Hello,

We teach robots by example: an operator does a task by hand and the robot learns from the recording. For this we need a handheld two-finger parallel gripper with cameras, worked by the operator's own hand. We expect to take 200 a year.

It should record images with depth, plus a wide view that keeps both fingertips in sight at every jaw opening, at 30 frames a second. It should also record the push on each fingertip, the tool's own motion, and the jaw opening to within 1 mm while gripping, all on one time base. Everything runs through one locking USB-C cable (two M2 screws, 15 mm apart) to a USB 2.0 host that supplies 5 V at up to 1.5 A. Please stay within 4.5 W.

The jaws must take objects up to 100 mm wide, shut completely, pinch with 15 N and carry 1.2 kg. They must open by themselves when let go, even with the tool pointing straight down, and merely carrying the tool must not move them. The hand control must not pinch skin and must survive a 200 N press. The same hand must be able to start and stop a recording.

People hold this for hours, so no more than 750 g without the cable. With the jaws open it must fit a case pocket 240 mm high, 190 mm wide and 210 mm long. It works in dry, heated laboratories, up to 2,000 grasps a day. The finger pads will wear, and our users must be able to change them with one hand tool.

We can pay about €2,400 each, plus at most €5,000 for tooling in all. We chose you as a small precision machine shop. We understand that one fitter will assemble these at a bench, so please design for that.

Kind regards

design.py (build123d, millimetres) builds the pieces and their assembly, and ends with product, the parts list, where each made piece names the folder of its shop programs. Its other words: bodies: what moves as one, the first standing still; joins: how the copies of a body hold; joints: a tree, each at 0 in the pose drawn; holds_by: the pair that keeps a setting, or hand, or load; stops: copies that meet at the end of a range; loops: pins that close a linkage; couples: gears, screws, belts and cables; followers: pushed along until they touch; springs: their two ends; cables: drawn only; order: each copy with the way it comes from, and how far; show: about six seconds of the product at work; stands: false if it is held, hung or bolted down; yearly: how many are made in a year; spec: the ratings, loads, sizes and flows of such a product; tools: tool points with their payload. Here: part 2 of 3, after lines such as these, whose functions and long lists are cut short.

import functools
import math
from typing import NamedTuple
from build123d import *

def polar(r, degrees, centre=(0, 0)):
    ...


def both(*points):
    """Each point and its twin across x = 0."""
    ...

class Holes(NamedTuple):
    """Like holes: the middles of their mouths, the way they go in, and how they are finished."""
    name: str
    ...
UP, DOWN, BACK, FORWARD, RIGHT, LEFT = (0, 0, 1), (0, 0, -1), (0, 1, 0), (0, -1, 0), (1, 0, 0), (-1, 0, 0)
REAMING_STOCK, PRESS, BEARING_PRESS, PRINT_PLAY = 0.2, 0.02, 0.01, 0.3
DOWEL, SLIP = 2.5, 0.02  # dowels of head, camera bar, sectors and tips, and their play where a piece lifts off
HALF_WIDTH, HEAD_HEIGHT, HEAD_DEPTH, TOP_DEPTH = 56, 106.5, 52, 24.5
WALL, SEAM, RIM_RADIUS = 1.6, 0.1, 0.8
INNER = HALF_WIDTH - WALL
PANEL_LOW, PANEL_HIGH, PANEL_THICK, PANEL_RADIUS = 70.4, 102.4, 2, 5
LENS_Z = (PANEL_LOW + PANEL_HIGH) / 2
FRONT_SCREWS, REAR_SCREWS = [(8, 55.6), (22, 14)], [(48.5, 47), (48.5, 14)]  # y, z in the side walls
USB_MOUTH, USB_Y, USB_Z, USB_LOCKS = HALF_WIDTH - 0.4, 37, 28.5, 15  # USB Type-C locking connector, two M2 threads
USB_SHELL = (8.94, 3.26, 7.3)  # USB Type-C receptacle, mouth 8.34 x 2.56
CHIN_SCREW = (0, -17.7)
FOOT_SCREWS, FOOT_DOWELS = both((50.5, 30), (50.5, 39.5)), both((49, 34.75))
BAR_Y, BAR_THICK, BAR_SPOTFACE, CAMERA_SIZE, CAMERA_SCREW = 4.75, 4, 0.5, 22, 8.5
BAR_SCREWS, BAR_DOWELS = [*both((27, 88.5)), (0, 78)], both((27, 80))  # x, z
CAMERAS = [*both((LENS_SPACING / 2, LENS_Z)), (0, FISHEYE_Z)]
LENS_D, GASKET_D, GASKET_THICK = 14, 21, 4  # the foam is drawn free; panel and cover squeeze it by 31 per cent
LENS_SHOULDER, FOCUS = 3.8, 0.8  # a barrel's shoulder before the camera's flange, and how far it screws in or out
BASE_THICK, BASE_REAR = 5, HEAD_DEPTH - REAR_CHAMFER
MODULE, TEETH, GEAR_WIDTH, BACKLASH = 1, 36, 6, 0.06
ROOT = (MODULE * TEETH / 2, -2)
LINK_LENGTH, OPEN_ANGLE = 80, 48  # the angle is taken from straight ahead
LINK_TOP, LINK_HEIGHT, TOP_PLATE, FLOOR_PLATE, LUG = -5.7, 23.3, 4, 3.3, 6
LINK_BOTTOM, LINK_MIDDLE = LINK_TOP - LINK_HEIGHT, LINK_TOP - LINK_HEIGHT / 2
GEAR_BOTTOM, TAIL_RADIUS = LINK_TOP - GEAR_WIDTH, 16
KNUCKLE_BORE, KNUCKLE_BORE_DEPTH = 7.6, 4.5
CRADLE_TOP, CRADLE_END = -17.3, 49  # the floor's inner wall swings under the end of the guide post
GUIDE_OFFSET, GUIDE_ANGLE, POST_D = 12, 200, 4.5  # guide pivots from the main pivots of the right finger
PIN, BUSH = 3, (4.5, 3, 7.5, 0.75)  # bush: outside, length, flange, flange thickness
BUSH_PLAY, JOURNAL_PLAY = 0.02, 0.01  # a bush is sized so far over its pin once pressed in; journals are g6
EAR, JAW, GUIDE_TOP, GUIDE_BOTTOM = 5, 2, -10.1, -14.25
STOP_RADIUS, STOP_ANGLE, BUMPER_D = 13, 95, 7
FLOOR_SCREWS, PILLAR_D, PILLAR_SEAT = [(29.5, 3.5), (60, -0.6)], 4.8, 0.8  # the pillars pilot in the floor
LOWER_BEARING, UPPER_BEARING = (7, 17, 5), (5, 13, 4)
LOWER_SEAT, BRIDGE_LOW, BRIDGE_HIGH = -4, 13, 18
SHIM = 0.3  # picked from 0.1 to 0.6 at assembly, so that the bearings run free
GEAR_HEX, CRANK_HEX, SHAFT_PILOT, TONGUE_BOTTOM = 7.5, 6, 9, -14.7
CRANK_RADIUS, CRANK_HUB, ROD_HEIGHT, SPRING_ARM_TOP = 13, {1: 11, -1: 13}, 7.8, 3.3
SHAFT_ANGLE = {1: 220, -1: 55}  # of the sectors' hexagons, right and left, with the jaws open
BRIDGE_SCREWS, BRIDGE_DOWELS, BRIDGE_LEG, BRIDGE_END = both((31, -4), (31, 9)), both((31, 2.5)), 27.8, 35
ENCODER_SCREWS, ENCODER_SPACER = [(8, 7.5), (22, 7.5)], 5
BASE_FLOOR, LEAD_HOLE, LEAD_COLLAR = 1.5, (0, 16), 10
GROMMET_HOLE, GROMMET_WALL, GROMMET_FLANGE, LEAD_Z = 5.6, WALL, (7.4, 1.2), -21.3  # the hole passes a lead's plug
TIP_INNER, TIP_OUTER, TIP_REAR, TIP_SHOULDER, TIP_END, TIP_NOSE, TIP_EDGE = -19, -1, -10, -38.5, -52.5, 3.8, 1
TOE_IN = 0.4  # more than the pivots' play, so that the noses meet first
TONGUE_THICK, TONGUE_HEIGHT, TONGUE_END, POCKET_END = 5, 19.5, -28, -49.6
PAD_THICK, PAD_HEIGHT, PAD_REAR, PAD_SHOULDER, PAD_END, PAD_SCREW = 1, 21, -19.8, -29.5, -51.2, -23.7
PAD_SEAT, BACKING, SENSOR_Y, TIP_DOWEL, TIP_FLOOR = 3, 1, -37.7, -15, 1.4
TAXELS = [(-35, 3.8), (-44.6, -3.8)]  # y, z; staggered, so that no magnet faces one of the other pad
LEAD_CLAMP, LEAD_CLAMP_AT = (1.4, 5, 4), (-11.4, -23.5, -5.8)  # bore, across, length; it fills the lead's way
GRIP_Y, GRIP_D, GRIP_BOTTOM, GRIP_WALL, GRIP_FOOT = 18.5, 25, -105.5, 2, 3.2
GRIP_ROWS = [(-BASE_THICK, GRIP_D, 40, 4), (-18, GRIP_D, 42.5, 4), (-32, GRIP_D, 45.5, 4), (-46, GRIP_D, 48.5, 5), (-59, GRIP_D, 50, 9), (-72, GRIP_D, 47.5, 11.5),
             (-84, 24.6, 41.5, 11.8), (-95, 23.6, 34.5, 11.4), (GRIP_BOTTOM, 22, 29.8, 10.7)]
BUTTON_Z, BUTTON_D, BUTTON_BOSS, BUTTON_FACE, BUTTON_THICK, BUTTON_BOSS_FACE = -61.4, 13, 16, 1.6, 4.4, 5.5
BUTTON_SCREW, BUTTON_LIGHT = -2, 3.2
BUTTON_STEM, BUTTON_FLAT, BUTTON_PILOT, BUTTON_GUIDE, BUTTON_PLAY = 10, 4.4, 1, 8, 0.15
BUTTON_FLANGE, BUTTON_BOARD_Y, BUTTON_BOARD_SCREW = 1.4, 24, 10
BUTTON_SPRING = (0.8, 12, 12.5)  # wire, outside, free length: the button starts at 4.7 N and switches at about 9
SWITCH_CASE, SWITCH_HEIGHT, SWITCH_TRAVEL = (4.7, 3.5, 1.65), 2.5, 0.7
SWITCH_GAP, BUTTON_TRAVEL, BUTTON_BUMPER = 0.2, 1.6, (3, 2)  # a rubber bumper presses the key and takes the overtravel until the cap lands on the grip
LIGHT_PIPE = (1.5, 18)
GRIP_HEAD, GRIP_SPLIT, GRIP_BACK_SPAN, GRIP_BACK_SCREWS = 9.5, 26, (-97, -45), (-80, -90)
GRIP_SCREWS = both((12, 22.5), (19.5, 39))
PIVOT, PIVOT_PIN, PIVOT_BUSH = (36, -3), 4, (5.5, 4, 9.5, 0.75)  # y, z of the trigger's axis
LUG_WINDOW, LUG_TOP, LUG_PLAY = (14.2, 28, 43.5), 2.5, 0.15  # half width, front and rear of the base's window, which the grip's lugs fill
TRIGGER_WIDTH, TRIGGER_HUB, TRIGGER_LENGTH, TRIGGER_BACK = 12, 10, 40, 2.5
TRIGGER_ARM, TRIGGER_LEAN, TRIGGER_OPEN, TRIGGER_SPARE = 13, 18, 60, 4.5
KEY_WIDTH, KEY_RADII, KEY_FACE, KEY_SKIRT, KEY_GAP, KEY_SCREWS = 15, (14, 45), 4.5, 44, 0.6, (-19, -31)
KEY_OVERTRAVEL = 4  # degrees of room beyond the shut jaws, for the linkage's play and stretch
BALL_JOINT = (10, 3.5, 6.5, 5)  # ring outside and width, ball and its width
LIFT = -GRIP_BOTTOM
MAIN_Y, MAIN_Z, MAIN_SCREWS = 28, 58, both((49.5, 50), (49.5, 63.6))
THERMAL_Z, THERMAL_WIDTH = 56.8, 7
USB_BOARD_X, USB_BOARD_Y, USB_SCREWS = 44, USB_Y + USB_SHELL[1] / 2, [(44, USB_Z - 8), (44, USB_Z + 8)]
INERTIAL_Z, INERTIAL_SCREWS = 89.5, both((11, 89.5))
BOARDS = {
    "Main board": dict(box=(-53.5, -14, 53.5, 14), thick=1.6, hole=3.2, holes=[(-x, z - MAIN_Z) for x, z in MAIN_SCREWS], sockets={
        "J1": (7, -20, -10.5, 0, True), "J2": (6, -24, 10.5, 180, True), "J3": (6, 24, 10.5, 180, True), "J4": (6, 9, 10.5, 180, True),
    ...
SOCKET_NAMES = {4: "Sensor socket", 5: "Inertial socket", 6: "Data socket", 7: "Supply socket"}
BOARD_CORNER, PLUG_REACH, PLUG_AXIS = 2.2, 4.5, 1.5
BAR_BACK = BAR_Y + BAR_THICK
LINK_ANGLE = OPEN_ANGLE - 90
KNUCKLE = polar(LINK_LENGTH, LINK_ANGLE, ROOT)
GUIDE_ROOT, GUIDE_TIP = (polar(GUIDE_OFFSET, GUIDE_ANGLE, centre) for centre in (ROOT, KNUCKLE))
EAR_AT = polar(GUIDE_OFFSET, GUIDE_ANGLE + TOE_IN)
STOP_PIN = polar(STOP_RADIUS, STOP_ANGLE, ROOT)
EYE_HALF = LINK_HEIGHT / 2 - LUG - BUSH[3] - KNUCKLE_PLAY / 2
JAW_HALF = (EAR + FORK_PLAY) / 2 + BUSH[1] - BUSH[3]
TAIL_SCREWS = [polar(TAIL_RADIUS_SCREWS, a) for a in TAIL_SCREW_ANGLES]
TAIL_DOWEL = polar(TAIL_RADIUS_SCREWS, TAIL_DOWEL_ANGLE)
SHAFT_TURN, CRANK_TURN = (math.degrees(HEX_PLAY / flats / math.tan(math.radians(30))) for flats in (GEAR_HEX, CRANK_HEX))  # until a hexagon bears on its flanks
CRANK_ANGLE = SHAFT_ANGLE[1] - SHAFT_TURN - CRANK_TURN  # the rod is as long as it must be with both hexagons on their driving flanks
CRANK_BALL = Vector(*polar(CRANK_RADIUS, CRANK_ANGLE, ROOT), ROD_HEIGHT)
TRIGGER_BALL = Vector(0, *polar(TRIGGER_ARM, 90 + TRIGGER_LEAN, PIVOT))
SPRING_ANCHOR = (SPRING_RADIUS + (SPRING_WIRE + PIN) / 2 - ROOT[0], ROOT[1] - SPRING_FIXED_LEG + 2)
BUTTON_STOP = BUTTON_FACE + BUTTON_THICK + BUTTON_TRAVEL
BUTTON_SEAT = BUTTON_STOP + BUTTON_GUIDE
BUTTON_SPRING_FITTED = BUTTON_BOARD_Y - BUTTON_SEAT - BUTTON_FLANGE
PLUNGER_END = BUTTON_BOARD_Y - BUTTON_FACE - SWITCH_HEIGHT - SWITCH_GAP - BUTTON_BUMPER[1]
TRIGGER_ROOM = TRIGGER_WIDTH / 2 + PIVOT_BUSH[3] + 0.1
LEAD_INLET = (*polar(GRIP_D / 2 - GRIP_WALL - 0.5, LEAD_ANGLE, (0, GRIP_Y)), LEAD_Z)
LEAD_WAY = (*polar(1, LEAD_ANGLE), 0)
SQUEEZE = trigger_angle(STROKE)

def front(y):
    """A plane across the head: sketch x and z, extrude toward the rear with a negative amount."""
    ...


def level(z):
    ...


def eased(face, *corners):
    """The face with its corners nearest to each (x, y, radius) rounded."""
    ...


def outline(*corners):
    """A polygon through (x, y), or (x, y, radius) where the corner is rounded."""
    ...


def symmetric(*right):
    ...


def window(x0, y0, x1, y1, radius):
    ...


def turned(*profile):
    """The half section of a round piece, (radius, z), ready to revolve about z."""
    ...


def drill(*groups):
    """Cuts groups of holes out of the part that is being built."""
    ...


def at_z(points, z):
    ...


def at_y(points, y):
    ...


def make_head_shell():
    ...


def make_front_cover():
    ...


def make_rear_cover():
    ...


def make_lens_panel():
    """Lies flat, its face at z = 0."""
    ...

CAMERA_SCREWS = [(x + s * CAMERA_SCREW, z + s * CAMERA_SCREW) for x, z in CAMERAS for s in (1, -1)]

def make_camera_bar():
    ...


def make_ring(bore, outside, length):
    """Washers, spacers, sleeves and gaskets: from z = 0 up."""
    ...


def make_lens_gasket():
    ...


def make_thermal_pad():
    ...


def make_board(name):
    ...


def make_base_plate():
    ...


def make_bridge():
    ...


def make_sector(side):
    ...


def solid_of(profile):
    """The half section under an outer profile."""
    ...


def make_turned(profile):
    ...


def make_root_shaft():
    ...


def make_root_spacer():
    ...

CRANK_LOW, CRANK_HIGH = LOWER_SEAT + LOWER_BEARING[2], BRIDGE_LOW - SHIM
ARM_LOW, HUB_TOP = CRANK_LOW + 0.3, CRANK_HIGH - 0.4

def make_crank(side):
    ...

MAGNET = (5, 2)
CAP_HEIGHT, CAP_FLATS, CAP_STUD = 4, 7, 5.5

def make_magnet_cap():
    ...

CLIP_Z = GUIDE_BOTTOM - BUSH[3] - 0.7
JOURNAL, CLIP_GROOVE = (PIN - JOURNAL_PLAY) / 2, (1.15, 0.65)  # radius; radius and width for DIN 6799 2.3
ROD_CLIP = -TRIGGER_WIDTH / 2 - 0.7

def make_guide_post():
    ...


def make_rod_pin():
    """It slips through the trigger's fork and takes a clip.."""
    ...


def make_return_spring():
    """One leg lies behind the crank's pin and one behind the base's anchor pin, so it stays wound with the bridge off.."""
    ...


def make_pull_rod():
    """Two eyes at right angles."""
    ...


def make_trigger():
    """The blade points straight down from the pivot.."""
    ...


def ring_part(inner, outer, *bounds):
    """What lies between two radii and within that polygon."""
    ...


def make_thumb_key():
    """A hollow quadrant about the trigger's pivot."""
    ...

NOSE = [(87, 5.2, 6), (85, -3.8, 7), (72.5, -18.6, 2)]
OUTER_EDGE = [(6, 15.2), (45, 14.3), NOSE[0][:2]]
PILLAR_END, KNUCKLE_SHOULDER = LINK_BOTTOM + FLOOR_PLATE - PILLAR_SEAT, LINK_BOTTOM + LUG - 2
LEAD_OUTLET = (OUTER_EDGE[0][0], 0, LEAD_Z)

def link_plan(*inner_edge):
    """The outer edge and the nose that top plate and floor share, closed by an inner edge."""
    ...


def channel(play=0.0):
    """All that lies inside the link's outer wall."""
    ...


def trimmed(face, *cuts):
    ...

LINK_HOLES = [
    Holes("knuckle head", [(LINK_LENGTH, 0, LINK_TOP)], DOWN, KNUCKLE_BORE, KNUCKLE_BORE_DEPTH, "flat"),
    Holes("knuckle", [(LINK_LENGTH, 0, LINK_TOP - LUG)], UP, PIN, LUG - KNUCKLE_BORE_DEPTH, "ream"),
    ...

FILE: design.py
@functools.cache
def make_right_link():
    ceiling, rear = LINK_TOP - TOP_PLATE, OUTER_EDGE[0][0]
    plan = link_plan(*Wire.make_polygon([NOSE[2][:2], (22, -15.4), (rear, -12), OUTER_EDGE[0]], close=False).edges())
    block = outline((-12, -5.8), (20, -5.8, 3), (20, 20), (-12, 20))  # carries the sector
    lug = outline((LINK_LENGTH - 5.5, 20), (LINK_LENGTH - 5.5, -5.5, 5.4), (96, -5.5), (96, 20))
    with BuildPart() as link:
        extrude(level(LINK_TOP) * plan, LINK_HEIGHT, dir=DOWN)
        extrude(level(GEAR_BOTTOM - 5) * channel(), LINK_HEIGHT, dir=DOWN, mode=Mode.SUBTRACT)
        extrude(level(LINK_TOP - LUG) * eased(trimmed(channel(), block), (20, 13.7, 3.2)), LINK_HEIGHT, dir=DOWN, mode=Mode.SUBTRACT)
        extrude(level(ceiling) * eased(trimmed(channel(), block, lug), (20, 13.7, 3.2), (74.5, 6.4, 3.2)), LINK_HEIGHT, dir=DOWN, mode=Mode.SUBTRACT)
        extrude(level(ceiling) * outline((20.6, -12.8, 3.2), (70, -16, 3.2), (72, -12, 3.2), (72, 6, 3.2), (46, 11.5, 40), (20.6, 13, 3.2)), TOP_PLATE - 1.5, mode=Mode.SUBTRACT)
        with BuildSketch(level(ceiling + TOP_PLATE - 1.5)):  # pillars for the floor
            with Locations(*FLOOR_SCREWS):
                Circle(PILLAR_D / 2)
        extrude(amount=PILLAR_END - ceiling - TOP_PLATE + 1.5)
        with BuildSketch(level(LINK_TOP)):  # the sector lies in this recess
            Circle(TAIL_RADIUS + 0.3)
        extrude(amount=-GEAR_WIDTH, mode=Mode.SUBTRACT)
        extrude(level(GEAR_BOTTOM) * outline((-6.2, -5.8, 5.7), (rear + 1, -5.8), (rear + 1, 10), (rear, 10), (rear, 6.2, 3.2), (-6.2, 6.2, 6.1)), GEAR_BOTTOM - TONGUE_BOTTOM, dir=DOWN)
        drill(*LINK_HOLES)
    return link.part


def make_left_link():
    with BuildPart() as link:
        add(mirror(make_right_link(), Plane.XZ, mode=Mode.PRIVATE))
    return link.part


FLOOR_HOLES = [
    Holes("knuckle", [(LINK_LENGTH, 0, LINK_BOTTOM + LUG)], DOWN, PIN, LINK_BOTTOM + LUG - KNUCKLE_SHOULDER, "flat", sink=PIN + 0.6),
    Holes("knuckle thread", [(LINK_LENGTH, 0, KNUCKLE_SHOULDER)], DOWN, 2.5, KNUCKLE_SHOULDER - LINK_BOTTOM, "tap"),
    Holes("pillar seats", at_z(FLOOR_SCREWS, LINK_BOTTOM + FLOOR_PLATE), DOWN, PILLAR_D + 0.05, PILLAR_SEAT, "flat", sink=PILLAR_D + 0.6),
    Holes("grommet", [LEAD_OUTLET], RIGHT, GROMMET_HOLE, GROMMET_WALL),
    Holes("screws", at_z(FLOOR_SCREWS, LINK_BOTTOM), UP, 2.4, FLOOR_PLATE, sink=4.6),
]


@functools.cache
def make_right_floor():
    """The link's lower plate, with the curved inner wall."""
    top, rear = LINK_BOTTOM + FLOOR_PLATE, OUTER_EDGE[0][0]
    inner = [NOSE[2][:2], (30, -13.3), (3.4, -13.4)]
    plan = link_plan(Edge.make_three_point_arc(*inner), *Wire.make_polygon([inner[-1], (rear, -11), OUTER_EDGE[0]], close=False).edges())
    with BuildSketch() as room:
        with BuildLine():
            ThreePointArc(*((x, y + WALL) for x, y in inner[:2]), (rear + WALL, inner[2][1] + WALL + 0.1))
            Polyline((rear + WALL, inner[2][1] + WALL + 0.1), (rear + WALL, 5), (0, 5), (0, 20), (96, 20), (96, -25), (inner[0][0], inner[0][1] + WALL))
        make_face()
    with BuildPart() as floor:
        extrude(level(LINK_BOTTOM) * eased(plan, (*inner[-1], 0.6)), CRADLE_TOP - LINK_BOTTOM)
        extrude(level(LINK_BOTTOM) * channel(SEAM), LINK_HEIGHT, dir=UP, mode=Mode.INTERSECT)
        extrude(level(top) * eased(trimmed(room.face(), window(LINK_LENGTH - 5.5, -5.5, 97, 26, 5.4)), (rear + WALL, -12, 3.2)), LINK_HEIGHT, dir=UP, mode=Mode.SUBTRACT)
        extrude(level(LINK_BOTTOM + LUG) * window(LINK_LENGTH - 7, -7, 96, 20, 1), LINK_HEIGHT, mode=Mode.SUBTRACT)
        extrude(Plane.XZ.offset(8) * outline((CRADLE_END, top), (80, top), (80, -10), (20, -10), (20, CRADLE_TOP), (CRADLE_END - 3.5, CRADLE_TOP, 9)), 15, mode=Mode.SUBTRACT)
        with BuildSketch(level(top)):  # pocket that saves weight
            add(outline((10, -10, 3.2), (40, -10.5, 60), (70, -14.5, 3.2), (72, -11, 3.2), (72, 4.8, 3.2), (45, 10.5, 60), (10, 11.3, 3.2)))
            with Locations(*FLOOR_SCREWS):
                Circle(PILLAR_D / 2 + 1.2, mode=Mode.SUBTRACT)
        extrude(amount=1.5 - FLOOR_PLATE, mode=Mode.SUBTRACT)
        drill(*FLOOR_HOLES)
    return floor.part


def make_left_floor():
    with BuildPart() as floor:
        add(mirror(make_right_floor(), Plane.XZ, mode=Mode.PRIVATE))
    return floor.part


GUIDE_HOLES = [
    Holes("root bush", [(0, 0, GUIDE_BOTTOM + BUSH[1] - BUSH[3])], DOWN, BUSH[0], BUSH[1] - BUSH[3], "ream"),
    Holes("fork bushes", [(LINK_LENGTH, 0, LINK_MIDDLE + JAW_HALF)], DOWN, BUSH[0], 2 * JAW_HALF, "ream"),
]


def make_guide_link():
    eye, fork, slot = BUSH[2] / 2, LINK_LENGTH - 20, LINK_LENGTH - 9.5
    root_top, jaw_top, jaw_bottom = GUIDE_HOLES[0].mouths[0][2], LINK_MIDDLE + JAW_HALF, LINK_MIDDLE - JAW_HALF
    with BuildPart() as guide:
        with BuildSketch():
            with Locations((LINK_LENGTH / 2, 0)):
                SlotCenterToCenter(LINK_LENGTH, 2 * eye)
            for side in (1, -1):
                add(outline((2, side * 7), (5, side * 3, 6), (fork - 8, side * 3, 6), (fork - 2, side * 7)), mode=Mode.SUBTRACT)
        extrude(amount=LINK_BOTTOM)
        extrude(Plane.XZ * outline((-5, GUIDE_BOTTOM), (fork, GUIDE_BOTTOM), (fork, jaw_bottom), (90, jaw_bottom), (90, jaw_top), (LINK_LENGTH - 6.5, jaw_top), (LINK_LENGTH - 6.5, GUIDE_TOP),
                                   (27, GUIDE_TOP), (27, root_top), (-5, root_top)), eye, both=True, mode=Mode.INTERSECT)
        with BuildSketch(Plane.XZ):
            with Locations((slot + 10, LINK_MIDDLE)):
                RectangleRounded(20, 2 * (JAW_HALF - JAW), 2.1)
        extrude(amount=eye, both=True, mode=Mode.SUBTRACT)
        drill(*GUIDE_HOLES)
    return guide.part


KNUCKLE_HEAD, KNUCKLE_TIP = LINK_TOP - KNUCKLE_BORE_DEPTH + 0.05, LINK_BOTTOM + 0.1
KNUCKLE_SLOT = (1, 0.6)
KNUCKLE_PROFILE = [(0.95, KNUCKLE_TIP), (1.25, KNUCKLE_TIP + 0.3), (1.25, KNUCKLE_SHOULDER - 0.8), (0.95, KNUCKLE_SHOULDER - 0.8), (0.95, KNUCKLE_SHOULDER),
                   (JOURNAL - 0.1, KNUCKLE_SHOULDER), (JOURNAL, KNUCKLE_SHOULDER + 0.4), (JOURNAL, KNUCKLE_HEAD), (3, KNUCKLE_HEAD), (3, KNUCKLE_HEAD + 1.4)]


def make_knuckle_screw():
    with BuildPart() as screw:
        add(make_turned(KNUCKLE_PROFILE))
        with Locations((0, 0, KNUCKLE_PROFILE[-1][1])):
            Box(8, KNUCKLE_SLOT[0], 2 * KNUCKLE_SLOT[1], mode=Mode.SUBTRACT)
    return screw.part


# Tips: the origin lies on the knuckle's axis, half way up

EYE, SET_SCREW_ANGLE, SET_SCREW_LENGTH = 4.2, -20, 10
TONGUE_BACK, TONGUE_ROOT = TIP_INNER + TONGUE_THICK, 2.1
SET_SCREW_WAY = (*polar(-1, SET_SCREW_ANGLE), 0)
CARRIER_HOLES = [
    Holes("knuckle bushes", [(0, 0, EYE_HALF)], DOWN, BUSH[0], 2 * EYE_HALF, "ream", sink=BUSH[0] + 0.6),
    Holes("guide pin", [(*EAR_AT, EAR / 2)], DOWN, PIN, EAR, "ream", sink=PIN + 0.6),
    Holes("pad screw", [(TIP_INNER + PAD_SEAT, PAD_SCREW, 0)], RIGHT, 2.4, TONGUE_THICK - PAD_SEAT),
    Holes("tip dowel", [(TONGUE_BACK, TIP_DOWEL, 0)], LEFT, DOWEL, 2.8, "ream", blind=True),
    Holes("set screw", [(*polar(GUIDE_OFFSET, SET_SCREW_ANGLE, EAR_AT), 0)], SET_SCREW_WAY, 2, GUIDE_OFFSET - 1, "tap"),
]


def pad_plan(play=0.0):
    """The outline of the pad and its backing, in y and z; with play, of their seat in tip and tongue."""
    half, r = PAD_HEIGHT / 2 + play, 1.6 + play
    upper = [(PAD_REAR + play, 7 + play, r), (PAD_SHOULDER + 3.5, 9.4 + play), (PAD_SHOULDER, half, 2), (PAD_END - play, half, r)]
    return outline(*upper, *((y, -z, *rest) for y, z, *rest in reversed(upper)))


def make_tip_carrier():
    rear, heel = TIP_REAR + SEAM, -2.2
    with BuildPart() as carrier:
        with BuildSketch():
            add(outline((TIP_INNER, TONGUE_END, 0.5), (TONGUE_BACK, TONGUE_END, 0.5), (TONGUE_BACK, rear, TONGUE_ROOT), (heel, rear), polar(EYE, -37), polar(EYE, 112), polar(BUSH[2] / 2, 112, EAR_AT),
                        polar(BUSH[2] / 2, 190, EAR_AT), (-15.5, -7, 2.1), (TIP_INNER, -7, 1)))
            Circle(EYE)
            with Locations(EAR_AT):
                Circle(BUSH[2] / 2)
        extrude(amount=EYE_HALF, both=True)
        extrude(outline((TIP_INNER, TONGUE_END, 0.5), (TONGUE_BACK, TONGUE_END, 0.5), (TONGUE_BACK, rear), (TIP_INNER, rear)), TONGUE_HEIGHT / 2, both=True)
        extrude(outline((-6, rear), (heel, rear), (heel + 2.1, rear + 2.8), (-6, rear + 2.8, 1)), 7.3, both=True)
        for side in (1, -1):  # room for the guide's fork
            extrude(level(side * EAR / 2) * outline((-20, -6.2), (-16, -6.2), (-13.8, -8.4, 3), (-6, -8.4, 4.1), (-6, 8), (-20, 8)), side * 3, dir=UP, mode=Mode.SUBTRACT)
        with BuildSketch(Plane.YZ.offset(TIP_INNER)):  # the pad's seat
            add(pad_plan(SEAM))
            add(window(TONGUE_END - 2, -TONGUE_HEIGHT, PAD_SCREW - 0.8, TONGUE_HEIGHT, 1))
        extrude(amount=PAD_SEAT, mode=Mode.SUBTRACT)
        drill(*CARRIER_HOLES)
    return carrier.part


TIP_HOLES = [
    Holes("pad screw", [(TONGUE_BACK, PAD_SCREW, 0)], RIGHT, 2, 6, "tap", blind=True),
    Holes("dowel", [(TONGUE_BACK, TIP_DOWEL, 0)], RIGHT, DOWEL - PRESS, 5.5, "ream", blind=True, sink=DOWEL + 0.5),
]


def tip_plan():
    r = TIP_EDGE + 0.2
    return outline((TIP_INNER, TIP_REAR, r), (TIP_INNER, TIP_END, r), (TIP_INNER + TIP_NOSE, TIP_END, 2), (TIP_OUTER, TIP_SHOULDER, 2), (TIP_OUTER, TIP_REAR, r))


def make_tip_housing():
    half = TONGUE_HEIGHT / 2 + 0.03
    with BuildPart() as tip:
        extrude(tip_plan(), LINK_HEIGHT / 2, both=True)
        fillet(tip.edges().group_by(Axis.Z)[0] + tip.edges().group_by(Axis.Z)[-1], TIP_EDGE)
        extrude(Plane.YZ.offset(TIP_INNER) * window(POCKET_END, -half, 0, half, 2.1), TONGUE_THICK, mode=Mode.SUBTRACT)
        extrude(Plane.YZ.offset(TIP_INNER) * pad_plan(SEAM), PAD_SEAT, mode=Mode.SUBTRACT)  # the pad's seat; its rim shields the pad's edge
        with BuildSketch(Plane.YZ.offset(TONGUE_BACK)):  # room for the socket and ways for the lead
            add(window(-42.5, -8.3, 0, 8.3, 2.1))
            add(window(PAD_SCREW - 3.3, -3.3, 5, 3.3, 3), mode=Mode.SUBTRACT)
        extrude(amount=7.3, mode=Mode.SUBTRACT)
        with BuildSketch(Plane.YZ.offset(TONGUE_BACK)):
            add(window(-38.5, -8.3, TIP_REAR - 1.5, 8.3, 2.1))
            add(outline((PAD_SCREW - 3.3, -3.3, 3), (0, -3.3), (0, 3.3), (PAD_SCREW - 3.3, 3.3, 3)), mode=Mode.SUBTRACT)
            fillet([v for v in vertices() if abs(v.X - TIP_REAR + 1.5) < 0.01 and abs(v.Y) < 4], 2.1)
        extrude(amount=TIP_OUTER - TONGUE_BACK - TIP_FLOOR, mode=Mode.SUBTRACT)
        extrude(Plane.YZ.offset(TONGUE_BACK) * window(TIP_REAR - TONGUE_ROOT, -7, 0, 7, 0.1), TONGUE_ROOT, mode=Mode.SUBTRACT)  # clears the tongue's root
        drill(*TIP_HOLES)
    return tip.part


# Pad pieces lie flat: x runs along the tip and z points into the tip; z = 0 is the tip's inner face for the pad, and the backing's own face for the backing

GEL_WINDOW, GEL_KEY, AIR_CELL, PAD_MAGNET = (-48.2, -7.8, -30.5, 7.8), 0.8, (6, 2.5), (3, 1)
PAD_MAGNET_Z = 0.3  # some 60 mT at the Hall chip, and 50 mT for each mm that the cushion gives
BACKING_Z, GEL_BOTTOM = PAD_SEAT - BACKING, TONGUE_THICK - BOARDS["Tactile board"]["thick"]


def make_pad_backing():
    """A frame under the whole outline of the pad.."""
    with BuildPart() as backing:
        with BuildSketch():
            add(pad_plan())
            add(window(*GEL_WINDOW, 2), mode=Mode.SUBTRACT)
        extrude(amount=BACKING)
        drill(Holes("pad screw", [(PAD_SCREW, 0, 0)], UP, 2.4, BACKING))
    return backing.part


def make_pad():
    """A cushion of 15 Shore A, 3 thick over its primed backing and bonded to it: flat work at 15 N sinks it by about 0.15."""
    x0, y0, x1, y1 = GEL_WINDOW
    with BuildPart() as pad:
        extrude(level(-PAD_THICK) * pad_plan(), PAD_THICK + BACKING_Z)
        extrude(level(BACKING_Z) * window(*GEL_WINDOW, 2), BACKING)  # it keys through the backing
        extrude(level(PAD_SEAT) * window(x0 - GEL_KEY, y0 - GEL_KEY, x1 + GEL_KEY, y1 + GEL_KEY, 2), GEL_BOTTOM - PAD_SEAT)
        drill(Holes("screw head", [(PAD_SCREW, 0, -PAD_THICK)], UP, 4.4, PAD_THICK + BACKING_Z),
              Holes("air cells", [(x, s * y, GEL_BOTTOM) for x, y in TAXELS for s in (1, -1)], DOWN, *AIR_CELL),
              Holes("magnets", at_z(TAXELS, GEL_BOTTOM), DOWN, PAD_MAGNET[0] + 0.05, GEL_BOTTOM - PAD_MAGNET_Z))
    return pad.part


# Grip: the origin lies under the middle of the face, as for the head

GRIP_PIVOT = Holes("trigger pin", [(LUG_WINDOW[0], *PIVOT)], LEFT, PIVOT_PIN - 0.05, 2 * LUG_WINDOW[0], "ream")


def grip_section(z, width, rear, radius, inset):
    half, back, r = width / 2 - inset, rear - inset, radius - inset
    with BuildSketch(level(z)) as section:
        with BuildLine():
            ThreePointArc((-half, GRIP_Y), (0, GRIP_Y - half), (half, GRIP_Y))
            FilletPolyline((half, GRIP_Y), (half, back), (-half, back), (-half, GRIP_Y), radius=r)
        make_face()
    return section.sketch.face()


@functools.cache
def grip_body(inset=0.0):
    """The grip's outside, or the room that lies so far within it."""
    with BuildPart() as body:
        loft([grip_section(max(z, GRIP_BOTTOM + inset), *sizes, inset) for z, *sizes in GRIP_ROWS])
        fillet(body.faces().sort_by(Axis.Z)[0].edges(), GRIP_FOOT - inset)
        if inset:
            split(bisect_by=level(-BASE_THICK - GRIP_HEAD), keep=Keep.BOTTOM)
    return body.part


def grip_back_room(play=0.0):
    low, high = GRIP_BACK_SPAN
    return Solid.make_box(40, 40, high - low - 2 * play, Plane((-20, GRIP_SPLIT, low + play)))


def key_room():
    """The thumb key's way into the hollow of the grip, and the gap round it."""
    near, far = KEY_RADII
    lead_y, lead_z = polar(2 * near, 270 + TRIGGER_OPEN - SQUEEZE - KEY_SKIRT - KEY_OVERTRAVEL)
    swept = ring_part(near - KEY_GAP, far + KEY_GAP, (0, 0), (lead_y, lead_z), (lead_y, -2 * far), (2 * far, -2 * far), (2 * far, 0))
    return Solid.extrude(Plane.YZ.offset(-KEY_WIDTH / 2 - KEY_GAP) * Pos(*PIVOT) * swept, (KEY_WIDTH + 2 * KEY_GAP, 0, 0))


def stem_section(play=0.0):
    with BuildSketch() as stem:
        Circle(BUTTON_STEM / 2 + play)
        Rectangle(2 * (BUTTON_FLAT + play), 20, mode=Mode.INTERSECT)
    return stem.face()


def make_grip():
    half, near, far = LUG_WINDOW
    wall, board_screws = GRIP_Y - GRIP_D / 2 + 1.5, [BUTTON_Z + s * BUTTON_BOARD_SCREW for s in (1, -1)]
    inlets = [Plane(point, z_dir=way) for point, way in zip(both(LEAD_INLET), both(LEAD_WAY))]
    with BuildPart() as grip:
        add(grip_body())
        extrude(level(-BASE_THICK) * symmetric((9, 12), (16, 18.5, 4), (23.5, 34, 6), (23.5, far, 3)), -GRIP_HEAD + 0.5)  # head
        extrude(level(-BASE_THICK) * window(LUG_PLAY - half, near + LUG_PLAY, half - LUG_PLAY, far - LUG_PLAY, 3.2), BASE_THICK + LUG_TOP)  # the lugs locate it and carry the trigger
        chamfer(grip.faces().sort_by(Axis.Z)[-1].edges(), 1)
        with BuildSketch(level(-BASE_THICK)):  # a collar lines the base's hole for the leads
            with Locations(LEAD_HOLE):
                Circle(LEAD_COLLAR / 2 - PRINT_PLAY)
        extrude(amount=BASE_THICK + 1)
        with BuildSketch(front(BUTTON_BOSS_FACE)):
            with Locations((0, BUTTON_Z)):
                Circle(BUTTON_BOSS / 2)
        extrude(amount=-5)
        add([grip_body(GRIP_WALL), grip_back_room(), key_room()], mode=Mode.SUBTRACT)
        for d, heights, start, end in ((7.5, GRIP_BACK_SCREWS, wall + 0.5, GRIP_SPLIT), (6, board_screws, wall, BUTTON_BOARD_Y), (14.4, [BUTTON_Z], wall - 0.5, BUTTON_SEAT)):
            with BuildSketch(front(start)):  # bosses
                with Locations(*((0, z) for z in heights)):
                    Circle(d / 2)
            extrude(amount=start - end)
        with BuildSketch(front(BUTTON_STOP)):  # the cap runs in this recess and lands on its floor
            with Locations((0, BUTTON_Z)):
                Circle(BUTTON_D / 2 + 0.4)
        extrude(amount=3, mode=Mode.SUBTRACT)
        extrude(front(BUTTON_STOP) * Pos(0, BUTTON_Z) * stem_section(BUTTON_PLAY), -BUTTON_GUIDE, mode=Mode.SUBTRACT)
        with BuildSketch(level(-BASE_THICK)):  # the sectors swing through here
            with Locations(*both(ROOT)):
                Circle(MODULE * (TEETH / 2 + 1) + 1)
        extrude(amount=GEAR_BOTTOM + BASE_THICK - 0.8, mode=Mode.SUBTRACT)
        with BuildSketch(Plane.YZ):  # the trigger's slot; the web before it ties the lugs and backs the arm up just beyond the open stop
            upper, lower = (polar(along, 90 + TRIGGER_LEAN + TRIGGER_SPARE, polar(TRIGGER_HUB / 2, 180 + TRIGGER_LEAN + TRIGGER_SPARE, PIVOT)) for along in (5, 2.5))
            add(outline((near - 1, LUG_TOP), (near - 1, upper[1]), upper, lower, (lower[0], -BASE_THICK - GRIP_HEAD - 3), (far + 6, -BASE_THICK - GRIP_HEAD - 3), (far + 6, LUG_TOP)))
        extrude(amount=TRIGGER_ROOM, both=True, mode=Mode.SUBTRACT)
        for inlet in inlets:  # flat seats for the grommets, which face the finger roots
            with Locations(inlet):
                Cylinder(GROMMET_FLANGE[0] / 2 + 0.8, 1, align=(Align.CENTER, Align.CENTER, Align.MIN))
                with Locations((0, 0, -1), (0, 0, GROMMET_WALL + 1)):
                    Cylinder(GROMMET_FLANGE[0] / 2 + 0.3, 2, mode=Mode.SUBTRACT)
                Cylinder(GROMMET_HOLE / 2, 4 * GROMMET_WALL, mode=Mode.SUBTRACT)
        drill(GRIP_PIVOT,
              Holes("leads", [(*LEAD_HOLE, 1)], DOWN, 7, BASE_THICK + GRIP_HEAD + 2, sink=7.8),
              Holes("inserts", at_z(GRIP_SCREWS, -BASE_THICK), DOWN, 4, 7),
              Holes("inserts", at_y([(0, z) for z in GRIP_BACK_SCREWS], GRIP_SPLIT), FORWARD, 4, 7),
              Holes("inserts", at_y([(0, z) for z in board_screws], BUTTON_BOARD_Y), FORWARD, 3, 5.5))
    return grip.part


def make_grip_back():
    """The fixed palm rest.."""
    screws, inside, rear = [(0, z) for z in GRIP_BACK_SCREWS], GRIP_D / 2 - GRIP_WALL, max(row[2] for row in GRIP_ROWS) + 1
    with BuildPart() as back:
        add(grip_body(GRIP_WALL))
        with BuildSketch(front(GRIP_SPLIT - 1)):
            with Locations(*screws):
                Circle(4.4)
        extrude(amount=GRIP_SPLIT - rear, mode=Mode.SUBTRACT)
        add(grip_body() - back.part, mode=Mode.REPLACE)
        add(grip_back_room(PRINT_PLAY), mode=Mode.INTERSECT)
        add(key_room(), mode=Mode.SUBTRACT)
        with BuildSketch(level(BUTTON_Z)):  # two tongues locate it in the grip
            add(outline((inside - 1.4, GRIP_SPLIT - 2.5), (inside - 0.6, GRIP_SPLIT - 2.5), (inside - 0.2, GRIP_SPLIT - 1.8), (inside - 0.2, GRIP_SPLIT + 0.3), (inside + 1, GRIP_SPLIT + 0.3),
                        (inside + 1, GRIP_SPLIT + 4), (inside - 1.4, GRIP_SPLIT + 2)))
            mirror(about=Plane.YZ)
        extrude(amount=12, both=True)
        drill(Holes("screws", at_y(screws, rear), FORWARD, 3.4, rear - GRIP_SPLIT), Holes("heads", at_y(screws, rear), FORWARD, 6.2, rear - GRIP_SPLIT - 3))
    return back.part


# Button: z runs into the grip from the cap's face, y is up

BUTTON_PROFILE = [(BUTTON_D / 2 - 1, 0), (BUTTON_D / 2, 0.7), (BUTTON_D / 2, BUTTON_THICK)]
BUTTON_HOLES = [
    Holes("screw head", [(0, BUTTON_SCREW, 0)], UP, 4.1, 1.9, "flat"),
    Holes("screw", [(0, BUTTON_SCREW, 0)], UP, 2.2, BUTTON_THICK),
    Holes("light", [(0, BUTTON_LIGHT, 0)], UP, LIGHT_PIPE[0] + 0.1, BUTTON_THICK),
    Holes("stem", [(0, 0, BUTTON_THICK)], DOWN, BUTTON_STEM + 0.2, BUTTON_PILOT, "flat", sink=BUTTON_STEM + 0.8),  # centres the cap
]


def make_button_cap():
    with BuildPart() as cap:
        add(make_turned(BUTTON_PROFILE))
        drill(*BUTTON_HOLES)
    return cap.part


def make_button_plunger():
    start, seat, flange = BUTTON_THICK - BUTTON_PILOT, BUTTON_SEAT - BUTTON_FACE, BUTTON_SPRING[1] / 2 + 0.3
    with BuildPart() as plunger:
        extrude(level(start) * stem_section(), seat - start)
        revolve(solid_of([(flange, seat), (flange, seat + BUTTON_FLANGE), (BUTTON_STEM / 2, seat + BUTTON_FLANGE), (BUTTON_STEM / 2, PLUNGER_END)]), Axis.Z)
        drill(Holes("insert", [(0, BUTTON_SCREW, start)], UP, 3, 6), Holes("light", [(0, BUTTON_LIGHT, start)], UP, LIGHT_PIPE[0] + 0.1, PLUNGER_END))
    return plunger.part


def make_button_spring():
    wire, outside, _ = BUTTON_SPRING
    return make_ring(outside - 2 * wire, outside, BUTTON_SPRING_FITTED)


# Bought parts

def make_screw(head, d, length, across=0.0):
    """cap: ISO 4762, button: ISO 7380, sunk: ISO 10642 or ISO 7046, set: ISO 4026."""
    r, lead = d / 2, 0.12 * d
    R = across / 2 or {"cap": {2: 1.9, 2.5: 2.25, 3: 2.75}[d], "button": 0.95 * d, "sunk": 1.12 * d, "set": r}[head]
    top, crown = {"cap": (d, [(r, 0), (R, 0), (R, 0.9 * d), (R - 0.1 * d, d)]), "button": (0.55 * d, [(r, 0), (R, 0), (R, 0.1 * d), (0.75 * R, 0.38 * d), (0.45 * R, 0.55 * d)]),
                  "sunk": (0, [(r, r - R), (R, 0)]), "set": (0, [(r, 0)])}[head]
    with BuildPart() as screw:
        revolve(solid_of([(r - lead, -length), (r, lead - length), *crown]), Axis.Z)
        with BuildSketch(level(top)):
            RegularPolygon({"cap": 0.4, "set": 0.225}.get(head, 0.32) * d, 6, major_radius=False)
        extrude(amount=-0.45 * d, mode=Mode.SUBTRACT)
    return screw.part


def make_dowel(d, length):
    with BuildPart() as dowel:
        Cylinder(d / 2, length, align=(Align.CENTER, Align.CENTER, Align.MIN))
        chamfer(dowel.edges().filter_by(GeomType.CIRCLE), min(0.1 * d, 0.2 * length))
    return dowel.part


def make_insert(d, length):
    with BuildPart() as insert:
        revolve(turned((d / 2, 0), (d / 2 + 0.5, 0), (d / 2 + 0.5, -length), (d / 2, -length)), Axis.Z)
    return insert.part


def make_clip():
    with BuildPart() as clip:
        with BuildSketch():
            Circle(3)
            Circle(CLIP_GROOVE[0], mode=Mode.SUBTRACT)
            add(outline((0, 1), (1.5, 1), (4, 1.7), (4, -1.7), (1.5, -1), (0, -1)), mode=Mode.SUBTRACT)
        extrude(amount=0.6)
    return clip.part


def make_bearing_ring(size, outer):
    """The outer ring carries the shields."""
    bore, outside, width = size
    land = (outside - bore) * 0.14
    a, b = bore / 2 + land, outside / 2 - land
    section = [(b, 0), (outside / 2, 0), (outside / 2, width), (b, width), (b, width - 0.3), (a + 0.2, width - 0.3), (a + 0.2, 0.3), (b, 0.3)]
    with BuildPart() as ring:
        revolve(turned(*section) if outer else turned((bore / 2, 0), (a, 0), (a, width), (bore / 2, width)), Axis.Z)
    return ring.part


def make_ball_joint(ring):
    outside, width, ball, ball_width = BALL_JOINT
    with BuildPart() as part:
        if ring:
            Cylinder(outside / 2, width)
            Sphere(ball / 2 + 0.02, mode=Mode.SUBTRACT)
        else:
            Sphere(ball / 2)
            Box(ball, ball, ball_width, mode=Mode.INTERSECT)
            Cylinder(PIN / 2, ball, mode=Mode.SUBTRACT)
    return part.part


def make_bush(pin, size):
    """The flange's inner face lies at z = 0, the sleeve above it."""
    outside, length, flange, thick = size
    bore = (pin + BUSH_PLAY) / 2
    with BuildPart() as bush:
        revolve(turned((bore, -thick), (flange / 2, -thick), (flange / 2, 0), (outside / 2, 0), (outside / 2, length - thick), (bore, length - thick)), Axis.Z)
    return bush.part


def make_grommet():
    r, flange, thick = GROMMET_HOLE / 2, GROMMET_FLANGE[0] / 2, GROMMET_FLANGE[1]
    with BuildPart() as grommet:
        revolve(turned((0.7, -thick), (flange, -thick), (flange, 0), (r, 0), (r, GROMMET_WALL), (flange, GROMMET_WALL), (flange, GROMMET_WALL + thick), (0.7, GROMMET_WALL + thick)), Axis.Z)
    return grommet.part


def make_lead_clamp():
    bore, across, length = LEAD_CLAMP
    with BuildPart() as clamp:
        with BuildSketch():
            RectangleRounded(across, across, 0.5)
            Circle(bore / 2, mode=Mode.SUBTRACT)
        extrude(amount=length)
    return clamp.part


CAMERA_THREADS, CAMERA_PLUG = [(s * CAMERA_SCREW, s * CAMERA_SCREW) for s in (1, -1)], 7.7
HOLDER = LENS_SHOULDER - FOCUS


def make_camera():
    """The holder's flange lies at z = 0 and it looks along +z."""
    with BuildPart() as camera:
        extrude(window(*(s * CAMERA_SIZE / 2 for s in (-1, -1, 1, 1)), 1.5), -6.2)
        Cylinder(LENS_D / 2 - 0.02, HOLDER, align=(Align.CENTER, Align.CENTER, Align.MIN))
        with Locations((0, 0, -CAMERA_PLUG)):
            Box(8, 8, 3)
        drill(Holes("M12 x 0.5 lens mount", [(0, 0, HOLDER)], DOWN, 12, 8), Holes("screws", at_z(CAMERA_THREADS, 0), DOWN, 2, 5))
    return camera.part


LENSES = {"Stereo": (BAR_BACK - PANEL_THICK - FOCUS, 10), "Fisheye": (BAR_BACK + 0.4, 8.6)}  # the front before the holder's flange, the glass across


def make_lens_barrel(kind):
    nose, glass = LENSES[kind]
    with BuildPart() as barrel:
        revolve(solid_of([(6, -3), (6, LENS_SHOULDER), (LENS_D / 2, LENS_SHOULDER), (LENS_D / 2, nose - 0.3), (LENS_D / 2 - 0.3, nose)]), Axis.Z)
        drill(Holes("glass", [(0, 0, nose)], DOWN, glass, 1.5, sink=glass + 0.5))
    return barrel.part

def make_lens_glass(kind):
    nose, glass = LENSES[kind]
    with BuildPart() as lens:
        with BuildSketch(Plane.XZ):
            with BuildLine():
                Polyline((0, nose), (0, nose - 1.5), (glass / 2, nose - 1.5), (glass / 2, nose - 0.5))
                TangentArc((0, nose), (glass / 2, nose - 0.5), tangent=(1, 0))
            make_face()
        revolve(axis=Axis.Z)
    return lens.part


def make_socket(ways):
    """JST SH side-entry socket with its keyed plug; the lead leaves along -y."""
    with BuildPart() as socket:
        extrude(window(-ways / 2 - 1, -2.6, ways / 2 + 1, 1.7, 0.1), 2.95)
        extrude(level(0.3) * window(-ways / 2 - 0.5, -PLUG_REACH, ways / 2 + 0.5, 0, 0.1), 2.4)
    return socket.part


def make_switch(key):
    """The case stands on z = 0; the key sinks into it."""
    width, depth, height = SWITCH_CASE
    with BuildPart() as part:
        if key:
            extrude(level(1) * window(-1.5, -0.9, 1.5, 0.9, 0.4), SWITCH_HEIGHT - 1)
        else:
            extrude(window(-width / 2, -depth / 2, width / 2, depth / 2, 0.2), height)
            extrude(level(1 - SWITCH_TRAVEL) * window(-1.55, -0.95, 1.55, 0.95, 0.4), height, mode=Mode.SUBTRACT)
    return part.part


def make_usb_socket():
    """The mouth lies at z = 0 and looks along +z."""
    width, height, length = USB_SHELL
    with BuildPart() as socket:
        with BuildSketch():
            RectangleRounded(width, height, 1.5)
        extrude(amount=-length)
        for back, long in ((2.6, 1.1), (6.6, 1.2)):  # its stakes, as far as the board
            with Locations(*both((width / 2 - 0.15, -height / 4, -back))):
                Box(0.3, height / 2, long)
        with BuildSketch():
            RectangleRounded(8.34, 2.56, 1.2)
        extrude(amount=-6.2, mode=Mode.SUBTRACT)
        extrude(level(-6.2) * window(-3.35, -0.35, 3.35, 0.35, 0.1), 4.5)
    return socket.part


# Places

SIDES = (1, -1)  # right, left
HEAD = Location((0, 0, LIFT))


def pointing(point, way, x_dir=None):
    """At a point of the head's frame, with z along that way."""
    return HEAD * Plane(point, x_dir=x_dir, z_dir=way).location


def on_axis(side, centre, angle):
    return HEAD * Location((side * centre[0], centre[1], 0), (0, 0, angle))


LINKS = {s: on_axis(s, ROOT, LINK_ANGLE if s > 0 else 180 - LINK_ANGLE) for s in SIDES}
GUIDES = {s: on_axis(s, GUIDE_ROOT, LINK_ANGLE if s > 0 else 180 - LINK_ANGLE) for s in SIDES}
SHAFTS = {s: on_axis(s, ROOT, SHAFT_ANGLE[s]) for s in SIDES}
DRIVE_SHAFT, DRIVE_CRANK = on_axis(1, ROOT, SHAFT_ANGLE[1] - SHAFT_TURN), on_axis(1, ROOT, CRANK_ANGLE)
TIPS = {s: HEAD * Location((s * KNUCKLE[0], KNUCKLE[1], LINK_MIDDLE), (0, 90 - 90 * s, 0)) * Rot(0, 0, -TOE_IN) for s in SIDES}
PADS = {s: TIPS[s] * Plane((TIP_INNER, 0, 0), x_dir=BACK, z_dir=RIGHT).location for s in SIDES}
TRIGGER = HEAD * Location((0, *PIVOT), (TRIGGER_OPEN, 0, 0))
BUTTON = pointing((0, BUTTON_FACE, BUTTON_Z), BACK, LEFT)
CAMERA_PLACES = [pointing((x, BAR_BACK, z), FORWARD, RIGHT) for x, z in CAMERAS]
BOARD_PLACES = [
    ("Main board", pointing((0, MAIN_Y, MAIN_Z), BACK, LEFT)),
    ("USB board", pointing((USB_BOARD_X, USB_BOARD_Y + BOARDS["USB board"]["thick"], USB_Z), FORWARD, LEFT)),
    ("Inertial board", pointing((0, BAR_BACK, INERTIAL_Z), BACK, LEFT)),
    ("Encoder board", pointing((*ROOT, BRIDGE_HIGH + ENCODER_SPACER), UP, RIGHT)),
    ("Button board", pointing((0, BUTTON_BOARD_Y + BOARDS["Button board"]["thick"], BUTTON_Z), FORWARD, RIGHT)),
    *(("Tactile board", TIPS[s] * Plane((TONGUE_BACK, SENSOR_Y, 0), x_dir=BACK, z_dir=LEFT).location) for s in SIDES),
]


class Socket(NamedTuple):
    board: str
    ref: str
    ways: int
    place: Location


SOCKETS = [Socket(f"{name}-{1 + (k == len(BOARD_PLACES) - 1)}", ref, ways, place * Location((x, y, BOARDS[name]["thick"] * on_top), (0, 0, angle)) * Rot(0, 180 * (not on_top), 0))
           for k, (name, place) in enumerate(BOARD_PLACES) for ref, (ways, x, y, angle, on_top) in BOARDS[name]["sockets"].items()]
FLIP = Rot(180, 0, 0)

if __name__ == "__main__":
    cap, button_head, sunk = (functools.cache(functools.partial(make_screw, head)) for head in ("cap", "button", "sunk"))
    dowel, insert, board, socket, ring = map(functools.cache, (make_dowel, make_insert, make_board, make_socket, make_ring))
    shaft, post, guide, knuckle_screw = make_root_shaft(), make_guide_post(), make_guide_link(), make_knuckle_screw()
    carrier, tip, backing, pad, gasket = make_tip_carrier(), make_tip_housing(), make_pad_backing(), make_pad(), make_lens_gasket()
    bush, clip, grommet, camera, set_screw = make_bush(PIN, BUSH), make_clip(), make_grommet(), make_camera(), make_screw("set", 2, SET_SCREW_LENGTH)
    lower_outer, lower_inner, upper_outer, upper_inner = (make_bearing_ring(size, outer) for size in (LOWER_BEARING, UPPER_BEARING) for outer in (True, False))
    ball_ring, ball, stereo_barrel, stereo_glass = make_ball_joint(True), make_ball_joint(False), make_lens_barrel("Stereo"), make_lens_glass("Stereo")
    balls = [pointing(CRANK_BALL, UP), pointing(TRIGGER_BALL, RIGHT)]
    spacer, on_button_board = make_root_spacer(), BOARD_PLACES[4][1] * Pos(0, 0, BOARDS["Button board"]["thick"])
    shaft_top, pivot_bush, lead_clamp = BRIDGE_LOW + UPPER_BEARING[2], make_bush(PIVOT_PIN, PIVOT_BUSH), make_lead_clamp()
    assembly = Compound(children=[
        HEAD * make_base_plate(),  # Base plate-1
        HEAD * make_head_shell(),  # Head shell-1
        HEAD * make_front_cover(),  # Front cover-1
        HEAD * make_rear_cover(),  # Rear cover-1
        pointing((0, 0, LENS_Z), FORWARD, RIGHT) * make_lens_panel(),  # Lens panel-1
        *[pointing((s * (HALF_WIDTH - 0.05), y, z), (s, 0, 0)) * sunk(2, 6, 3.8) for y, z in FRONT_SCREWS + REAR_SCREWS for s in SIDES],  # Cover screw
        *[pointing((s * (INNER - PRINT_PLAY), y, z), (s, 0, 0)) * insert(2, 4) for y, z in REAR_SCREWS for s in SIDES],  # Insert M2
        *[pointing((x, y, 0.05 - BASE_THICK), DOWN) * sunk(2.5, 10) for x, y in [*FOOT_SCREWS, CHIN_SCREW]],  # Head screw
        *[pointing((x, y, 0.5 - BASE_THICK), UP) * dowel(DOWEL, 8) for x, y in FOOT_DOWELS],  # Head dowel
        HEAD * make_camera_bar(),  # Camera bar-1
        *[pointing((x, BAR_BACK - 0.4, z), FORWARD) * dowel(DOWEL, 6) for x, z in BAR_DOWELS],  # Bar dowel
        *[pointing((x, BAR_BACK - BAR_SPOTFACE, z), BACK) * cap(2.5, 6) for x, z in BAR_SCREWS],  # Bar screw
        *[place * camera for place in CAMERA_PLACES],  # Camera
        *[pointing((x, BAR_Y + 0.01, z), FORWARD) * sunk(2, 8) for x, z in CAMERA_SCREWS],  # Camera screw
        *[place * stereo_barrel for place in CAMERA_PLACES[:2]],  # Stereo lens
        *[place * stereo_glass for place in CAMERA_PLACES[:2]],  # Stereo lens glass
        CAMERA_PLACES[2] * make_lens_barrel("Fisheye"),  # Fisheye lens-1
        CAMERA_PLACES[2] * make_lens_glass("Fisheye"),  # Fisheye lens glass-1
        *[pointing((x, BAR_Y, z), FORWARD) * gasket for x, z in CAMERAS],  # Lens gasket
        BOARD_PLACES[0][1] * board("Main board"),  # Main board-1
        BOARD_PLACES[1][1] * board("USB board"),  # USB board-1
        BOARD_PLACES[2][1] * board("Inertial board"),  # Inertial board-1
        BOARD_PLACES[3][1] * board("Encoder board"),  # Encoder board-1
        BOARD_PLACES[4][1] * board("Button board"),  # Button board-1
        *[place * board(name) for name, place in BOARD_PLACES[5:]],  # Tactile board
        *[s.place * socket(4) for s in SOCKETS if s.ways == 4],  # Sensor socket
        *[s.place * socket(5) for s in SOCKETS if s.ways == 5],  # Inertial socket
        *[s.place * socket(6) for s in SOCKETS if s.ways == 6],  # Data socket
        *[s.place * socket(7) for s in SOCKETS if s.ways == 7],  # Supply socket
        pointing((USB_MOUTH, USB_Y, USB_Z), RIGHT, UP) * make_usb_socket(),  # USB-C socket-1
        pointing((-49.5, MAIN_Y - 0.8, THERMAL_Z), BACK, RIGHT) * make_thermal_pad(),  # Thermal pad-1
        *[pointing((x, MAIN_Y + BOARDS["Main board"]["thick"], z), BACK) * button_head(3, 6) for x, z in MAIN_SCREWS],  # Main board screw
        *[pointing((x, USB_BOARD_Y + BOARDS["USB board"]["thick"], z), BACK) * cap(2.5, 6) for x, z in USB_SCREWS],  # USB board screw
        *[BOARD_PLACES[2][1] * Pos(x, y, 1) * cap(2, 5) for x, y in BOARDS["Inertial board"]["holes"]],  # Small board screw
        *[BOARD_PLACES[4][1] * Pos(x, y) * FLIP * cap(2, 5) for x, y in BOARDS["Button board"]["holes"]],  # Small board screw
        *[pointing((x, y, BRIDGE_HIGH), UP) * ring(2.2, 4, ENCODER_SPACER) for x, y in ENCODER_SCREWS],  # Encoder spacer
        *[BOARD_PLACES[3][1] * Pos(x, y, 1) * cap(2, 10) for x, y in BOARDS["Encoder board"]["holes"]],  # Encoder screw
        *[LINKS[s] * Plane(LEAD_OUTLET, z_dir=RIGHT).location * grommet for s in SIDES],  # Grommet
        *[pointing(point, way) * grommet for point, way in zip(both(LEAD_INLET), both(LEAD_WAY))],  # Grommet
        HEAD * make_bridge(),  # Bearing bridge-1
        *[pointing((x, y, -4), UP) * dowel(3, 8) for x, y in BRIDGE_DOWELS],  # Bridge dowel
        *[pointing((x, y, BRIDGE_HIGH - 2.5), UP) * cap(3, 20) for x, y in BRIDGE_SCREWS],  # Bridge screw
        *[SHAFTS[s] * Pos(0, 0, LOWER_SEAT) * lower_outer for s in SIDES],  # Lower bearing outer ring
        *[SHAFTS[s] * Pos(0, 0, LOWER_SEAT) * lower_inner for s in SIDES],  # Lower bearing inner ring
        *[SHAFTS[s] * Pos(0, 0, BRIDGE_LOW) * upper_outer for s in SIDES],  # Upper bearing outer ring
        *[SHAFTS[s] * Pos(0, 0, BRIDGE_LOW) * upper_inner for s in SIDES],  # Upper bearing inner ring
        *[pointing((x, y, -12), UP) * dowel(3, 12) for x, y in both(STOP_PIN)],  # Stop pin
        *[pointing((x, y, GEAR_BOTTOM), UP) * ring(2.8, BUMPER_D, GEAR_WIDTH) for x, y in both(STOP_PIN)],  # Stop sleeve
        *[GUIDES[s] * post for s in SIDES],  # Guide post
        *[place * shaft for place in (DRIVE_SHAFT, SHAFTS[-1])],  # Root shaft
        *[SHAFTS[s] * Pos(0, 0, LINK_TOP) * spacer for s in SIDES],  # Root spacer
        DRIVE_CRANK * make_crank(1),  # Drive crank-1
        SHAFTS[-1] * make_crank(-1),  # Spring crank-1
        *[SHAFTS[s] * Pos(0, 0, CRANK_HIGH) * ring(5, 8, SHIM) for s in SIDES],  # Shim
        SHAFTS[-1] * Pos(0, 0, shaft_top) * ring(3.2, 7, 0.5),  # Washer-1
        DRIVE_CRANK * Pos(CRANK_RADIUS, 0, HUB_TOP - 10) * dowel(PIN, 10),  # Crank pin-1
        SHAFTS[-1] * Pos(CRANK_RADIUS, 0, ARM_LOW) * dowel(PIN, 6),  # Spring pin-1
        pointing((*SPRING_ANCHOR, -BASE_THICK), UP) * dowel(PIN, 18),  # Anchor pin-1
        on_axis(-1, ROOT, 0) * make_return_spring(),  # Return spring-1
        SHAFTS[-1] * Pos(0, 0, shaft_top + 0.5) * cap(3, 6),  # Shaft screw-1
        SHAFTS[1] * Pos(0, 0, shaft_top) * make_magnet_cap(),  # Magnet cap-1
        SHAFTS[1] * Pos(0, 0, shaft_top + CAP_HEIGHT - MAGNET[1]) * dowel(*MAGNET),  # Encoder magnet-1
        SHAFTS[1] * make_sector(1),  # Drive sector-1
        SHAFTS[-1] * make_sector(-1),  # Follower sector-1
        *[LINKS[s] * Pos(x, s * y, LINK_TOP - 2.7) * cap(2.5, 8) for s in SIDES for x, y in TAIL_SCREWS],  # Sector screw
        *[LINKS[s] * Pos(TAIL_DOWEL[0], s * TAIL_DOWEL[1], GEAR_BOTTOM - 4.5) * dowel(DOWEL, 10) for s in SIDES],  # Sector dowel
        LINKS[1] * make_right_link(),  # Right link-1
        LINKS[-1] * make_left_link(),  # Left link-1
        LINKS[1] * make_right_floor(),  # Right link floor-1
        LINKS[-1] * make_left_floor(),  # Left link floor-1
        *[LINKS[s] * Pos(x, s * y, LINK_BOTTOM + 0.06) * FLIP * sunk(2, 8) for s in SIDES for x, y in FLOOR_SCREWS],  # Floor screw
        *[LINKS[s] * Pos(LINK_LENGTH, 0) * knuckle_screw for s in SIDES],  # Knuckle screw
        *[GUIDES[s] * guide for s in SIDES],  # Guide link
        *[GUIDES[s] * place * bush for s in SIDES for place in (Pos(0, 0, GUIDE_BOTTOM), Pos(LINK_LENGTH, 0, LINK_MIDDLE + JAW_HALF) * FLIP, Pos(LINK_LENGTH, 0, LINK_MIDDLE - JAW_HALF))],  # Guide bush
        *[pointing((x, y, CLIP_Z + 0.02), UP, FORWARD) * clip for x, y in both(GUIDE_ROOT)],  # Clip
        *[TIPS[s] * carrier for s in SIDES],  # Tip carrier
        *[LINKS[s] * Pos(LINK_LENGTH, 0, LINK_MIDDLE) * place * bush for s in SIDES for place in (Pos(0, 0, EYE_HALF) * FLIP, Pos(0, 0, -EYE_HALF))],  # Knuckle bush
        *[TIPS[s] * Pos(*EAR_AT, -6) * dowel(PIN, 12) for s in SIDES],  # Guide pin
        *[TIPS[s] * Plane((*polar(PIN / 2 + SET_SCREW_LENGTH, SET_SCREW_ANGLE, EAR_AT), 0), z_dir=-Vector(SET_SCREW_WAY)).location * set_screw for s in SIDES],  # Set screw
        *[TIPS[s] * tip for s in SIDES],  # Tip housing
        *[PADS[s] * Pos(TIP_DOWEL, 0, TONGUE_THICK - 2.5) * dowel(DOWEL, 8) for s in SIDES],  # Tip dowel
        *[TIPS[s] * Plane((*LEAD_CLAMP_AT[:2], s * LEAD_CLAMP_AT[2]), x_dir=RIGHT, z_dir=BACK).location * lead_clamp for s in SIDES],  # Lead clamp
        *[PADS[s] * Pos(0, 0, BACKING_Z) * backing for s in SIDES],  # Pad backing
        *[PADS[s] * pad for s in SIDES],  # Pad
        *[PADS[s] * Pos(x, y, PAD_MAGNET_Z) * dowel(*PAD_MAGNET) for s in SIDES for x, y in TAXELS],  # Pad magnet
        *[PADS[s] * Pos(PAD_SCREW, 0, BACKING_Z) * FLIP * cap(2, 8) for s in SIDES],  # Pad screw
        HEAD * make_grip(),  # Grip-1
        HEAD * make_grip_back(),  # Grip back-1
        *[pointing((x, y, -BASE_THICK), UP) * insert(3, 5) for x, y in GRIP_SCREWS],  # Insert M3
        *[pointing((0, GRIP_SPLIT, z), BACK) * insert(3, 5) for z in GRIP_BACK_SCREWS],  # Insert M3
        *[pointing((0, BUTTON_BOARD_Y, BUTTON_Z + s * BUTTON_BOARD_SCREW), BACK) * insert(2, 4) for s in SIDES],  # Insert M2
        *[pointing((x, y, -0.04), UP) * sunk(3, 10) for x, y in GRIP_SCREWS],  # Grip screw
        *[pointing((0, GRIP_SPLIT + 3, z), BACK) * cap(3, 8) for z in GRIP_BACK_SCREWS],  # Grip back screw
        on_button_board * make_switch(False),  # Record switch-1
        on_button_board * make_switch(True),  # Record switch key-1
        BUTTON * make_button_cap(),  # Button cap-1
        BUTTON * make_button_plunger(),  # Button plunger-1
        BUTTON * Pos(0, BUTTON_SCREW, BUTTON_THICK - BUTTON_PILOT) * FLIP * insert(2, 4),  # Insert M2-7
        BUTTON * Pos(0, BUTTON_SCREW, 1.9) * FLIP * cap(2, 6),  # Button screw-1
        BUTTON * Pos(0, 0, PLUNGER_END) * dowel(*BUTTON_BUMPER),  # Button bumper-1
        BUTTON * Pos(0, BUTTON_LIGHT, 0.4) * dowel(*LIGHT_PIPE),  # Light pipe-1
        pointing((0, BUTTON_SEAT + BUTTON_FLANGE, BUTTON_Z), BACK) * make_button_spring(),  # Button spring-1
        TRIGGER * make_trigger(),  # Trigger-1
        TRIGGER * make_thumb_key(),  # Thumb key-1
        *[TRIGGER * Plane((0, KEY_FACE - 0.06, z), z_dir=BACK).location * sunk(2, 6) for z in KEY_SCREWS],  # Key screw
        *[pointing((s * TRIGGER_WIDTH / 2, *PIVOT), (-s, 0, 0)) * pivot_bush for s in SIDES],  # Trigger bush
        pointing((-14, *PIVOT), RIGHT) * dowel(PIVOT_PIN, 28),  # Trigger pin-1
        balls[1] * make_rod_pin(),  # Rod pin-1
        pointing(TRIGGER_BALL + (ROD_CLIP + 0.02, 0, 0), RIGHT, DOWN) * clip,  # Clip-3
        HEAD * Pos(CRANK_BALL) * make_pull_rod(),  # Pull rod-1
        *[place * ball_ring for place in balls],  # Ball joint ring
        *[place * ball for place in balls],  # Ball joint ball
    ])


# Product

def copies(name, *numbers):
    return [f"{name}-{n}" for n in numbers]


def each(name, count):
    return copies(name, *range(1, count + 1))


def world(x, y, z=0.0):
    return [x, y, z + LIFT]


def point_of(place, *local):
    return list((place * Pos(*local)).position)


def way_of(place, *local):
    return list((place * Pos(*local)).position - place.position)


def socket_name(socket):
    alike = [s for s in SOCKETS if s.ways == socket.ways]
    return f"{SOCKET_NAMES[socket.ways]}-{[(s.board, s.ref) for s in alike].index((socket.board, socket.ref)) + 1}"


def with_sockets(board):
    return [board, *(socket_name(s) for s in SOCKETS if s.board == board)]


def plug(board, ref, arriving=False, body="frame"):
    """Where a lead leaves its plug, or arrives at it."""
    place = next(s.place for s in SOCKETS if (s.board, s.ref) == (board, ref))
    return [body, point_of(place, 0, -PLUG_REACH, PLUG_AXIS), way_of(place, 0, 1 if arriving else -1, 0)]


def via(x, y, z, *way):
    return ["frame", world(x, y, z), list(way)]


def lead(cores, *through):
    return {"d": {4: 1.5, 5: 1.7, 6: 2, 7: 2.1}[cores], "cores": cores, "finish": "black rubber", "through": list(through)}


HANDS = {1: "right", -1: "left"}
NUMBER = {1: 1, -1: 2}
SECTORS = {1: "Drive sector-1", -1: "Follower sector-1"}
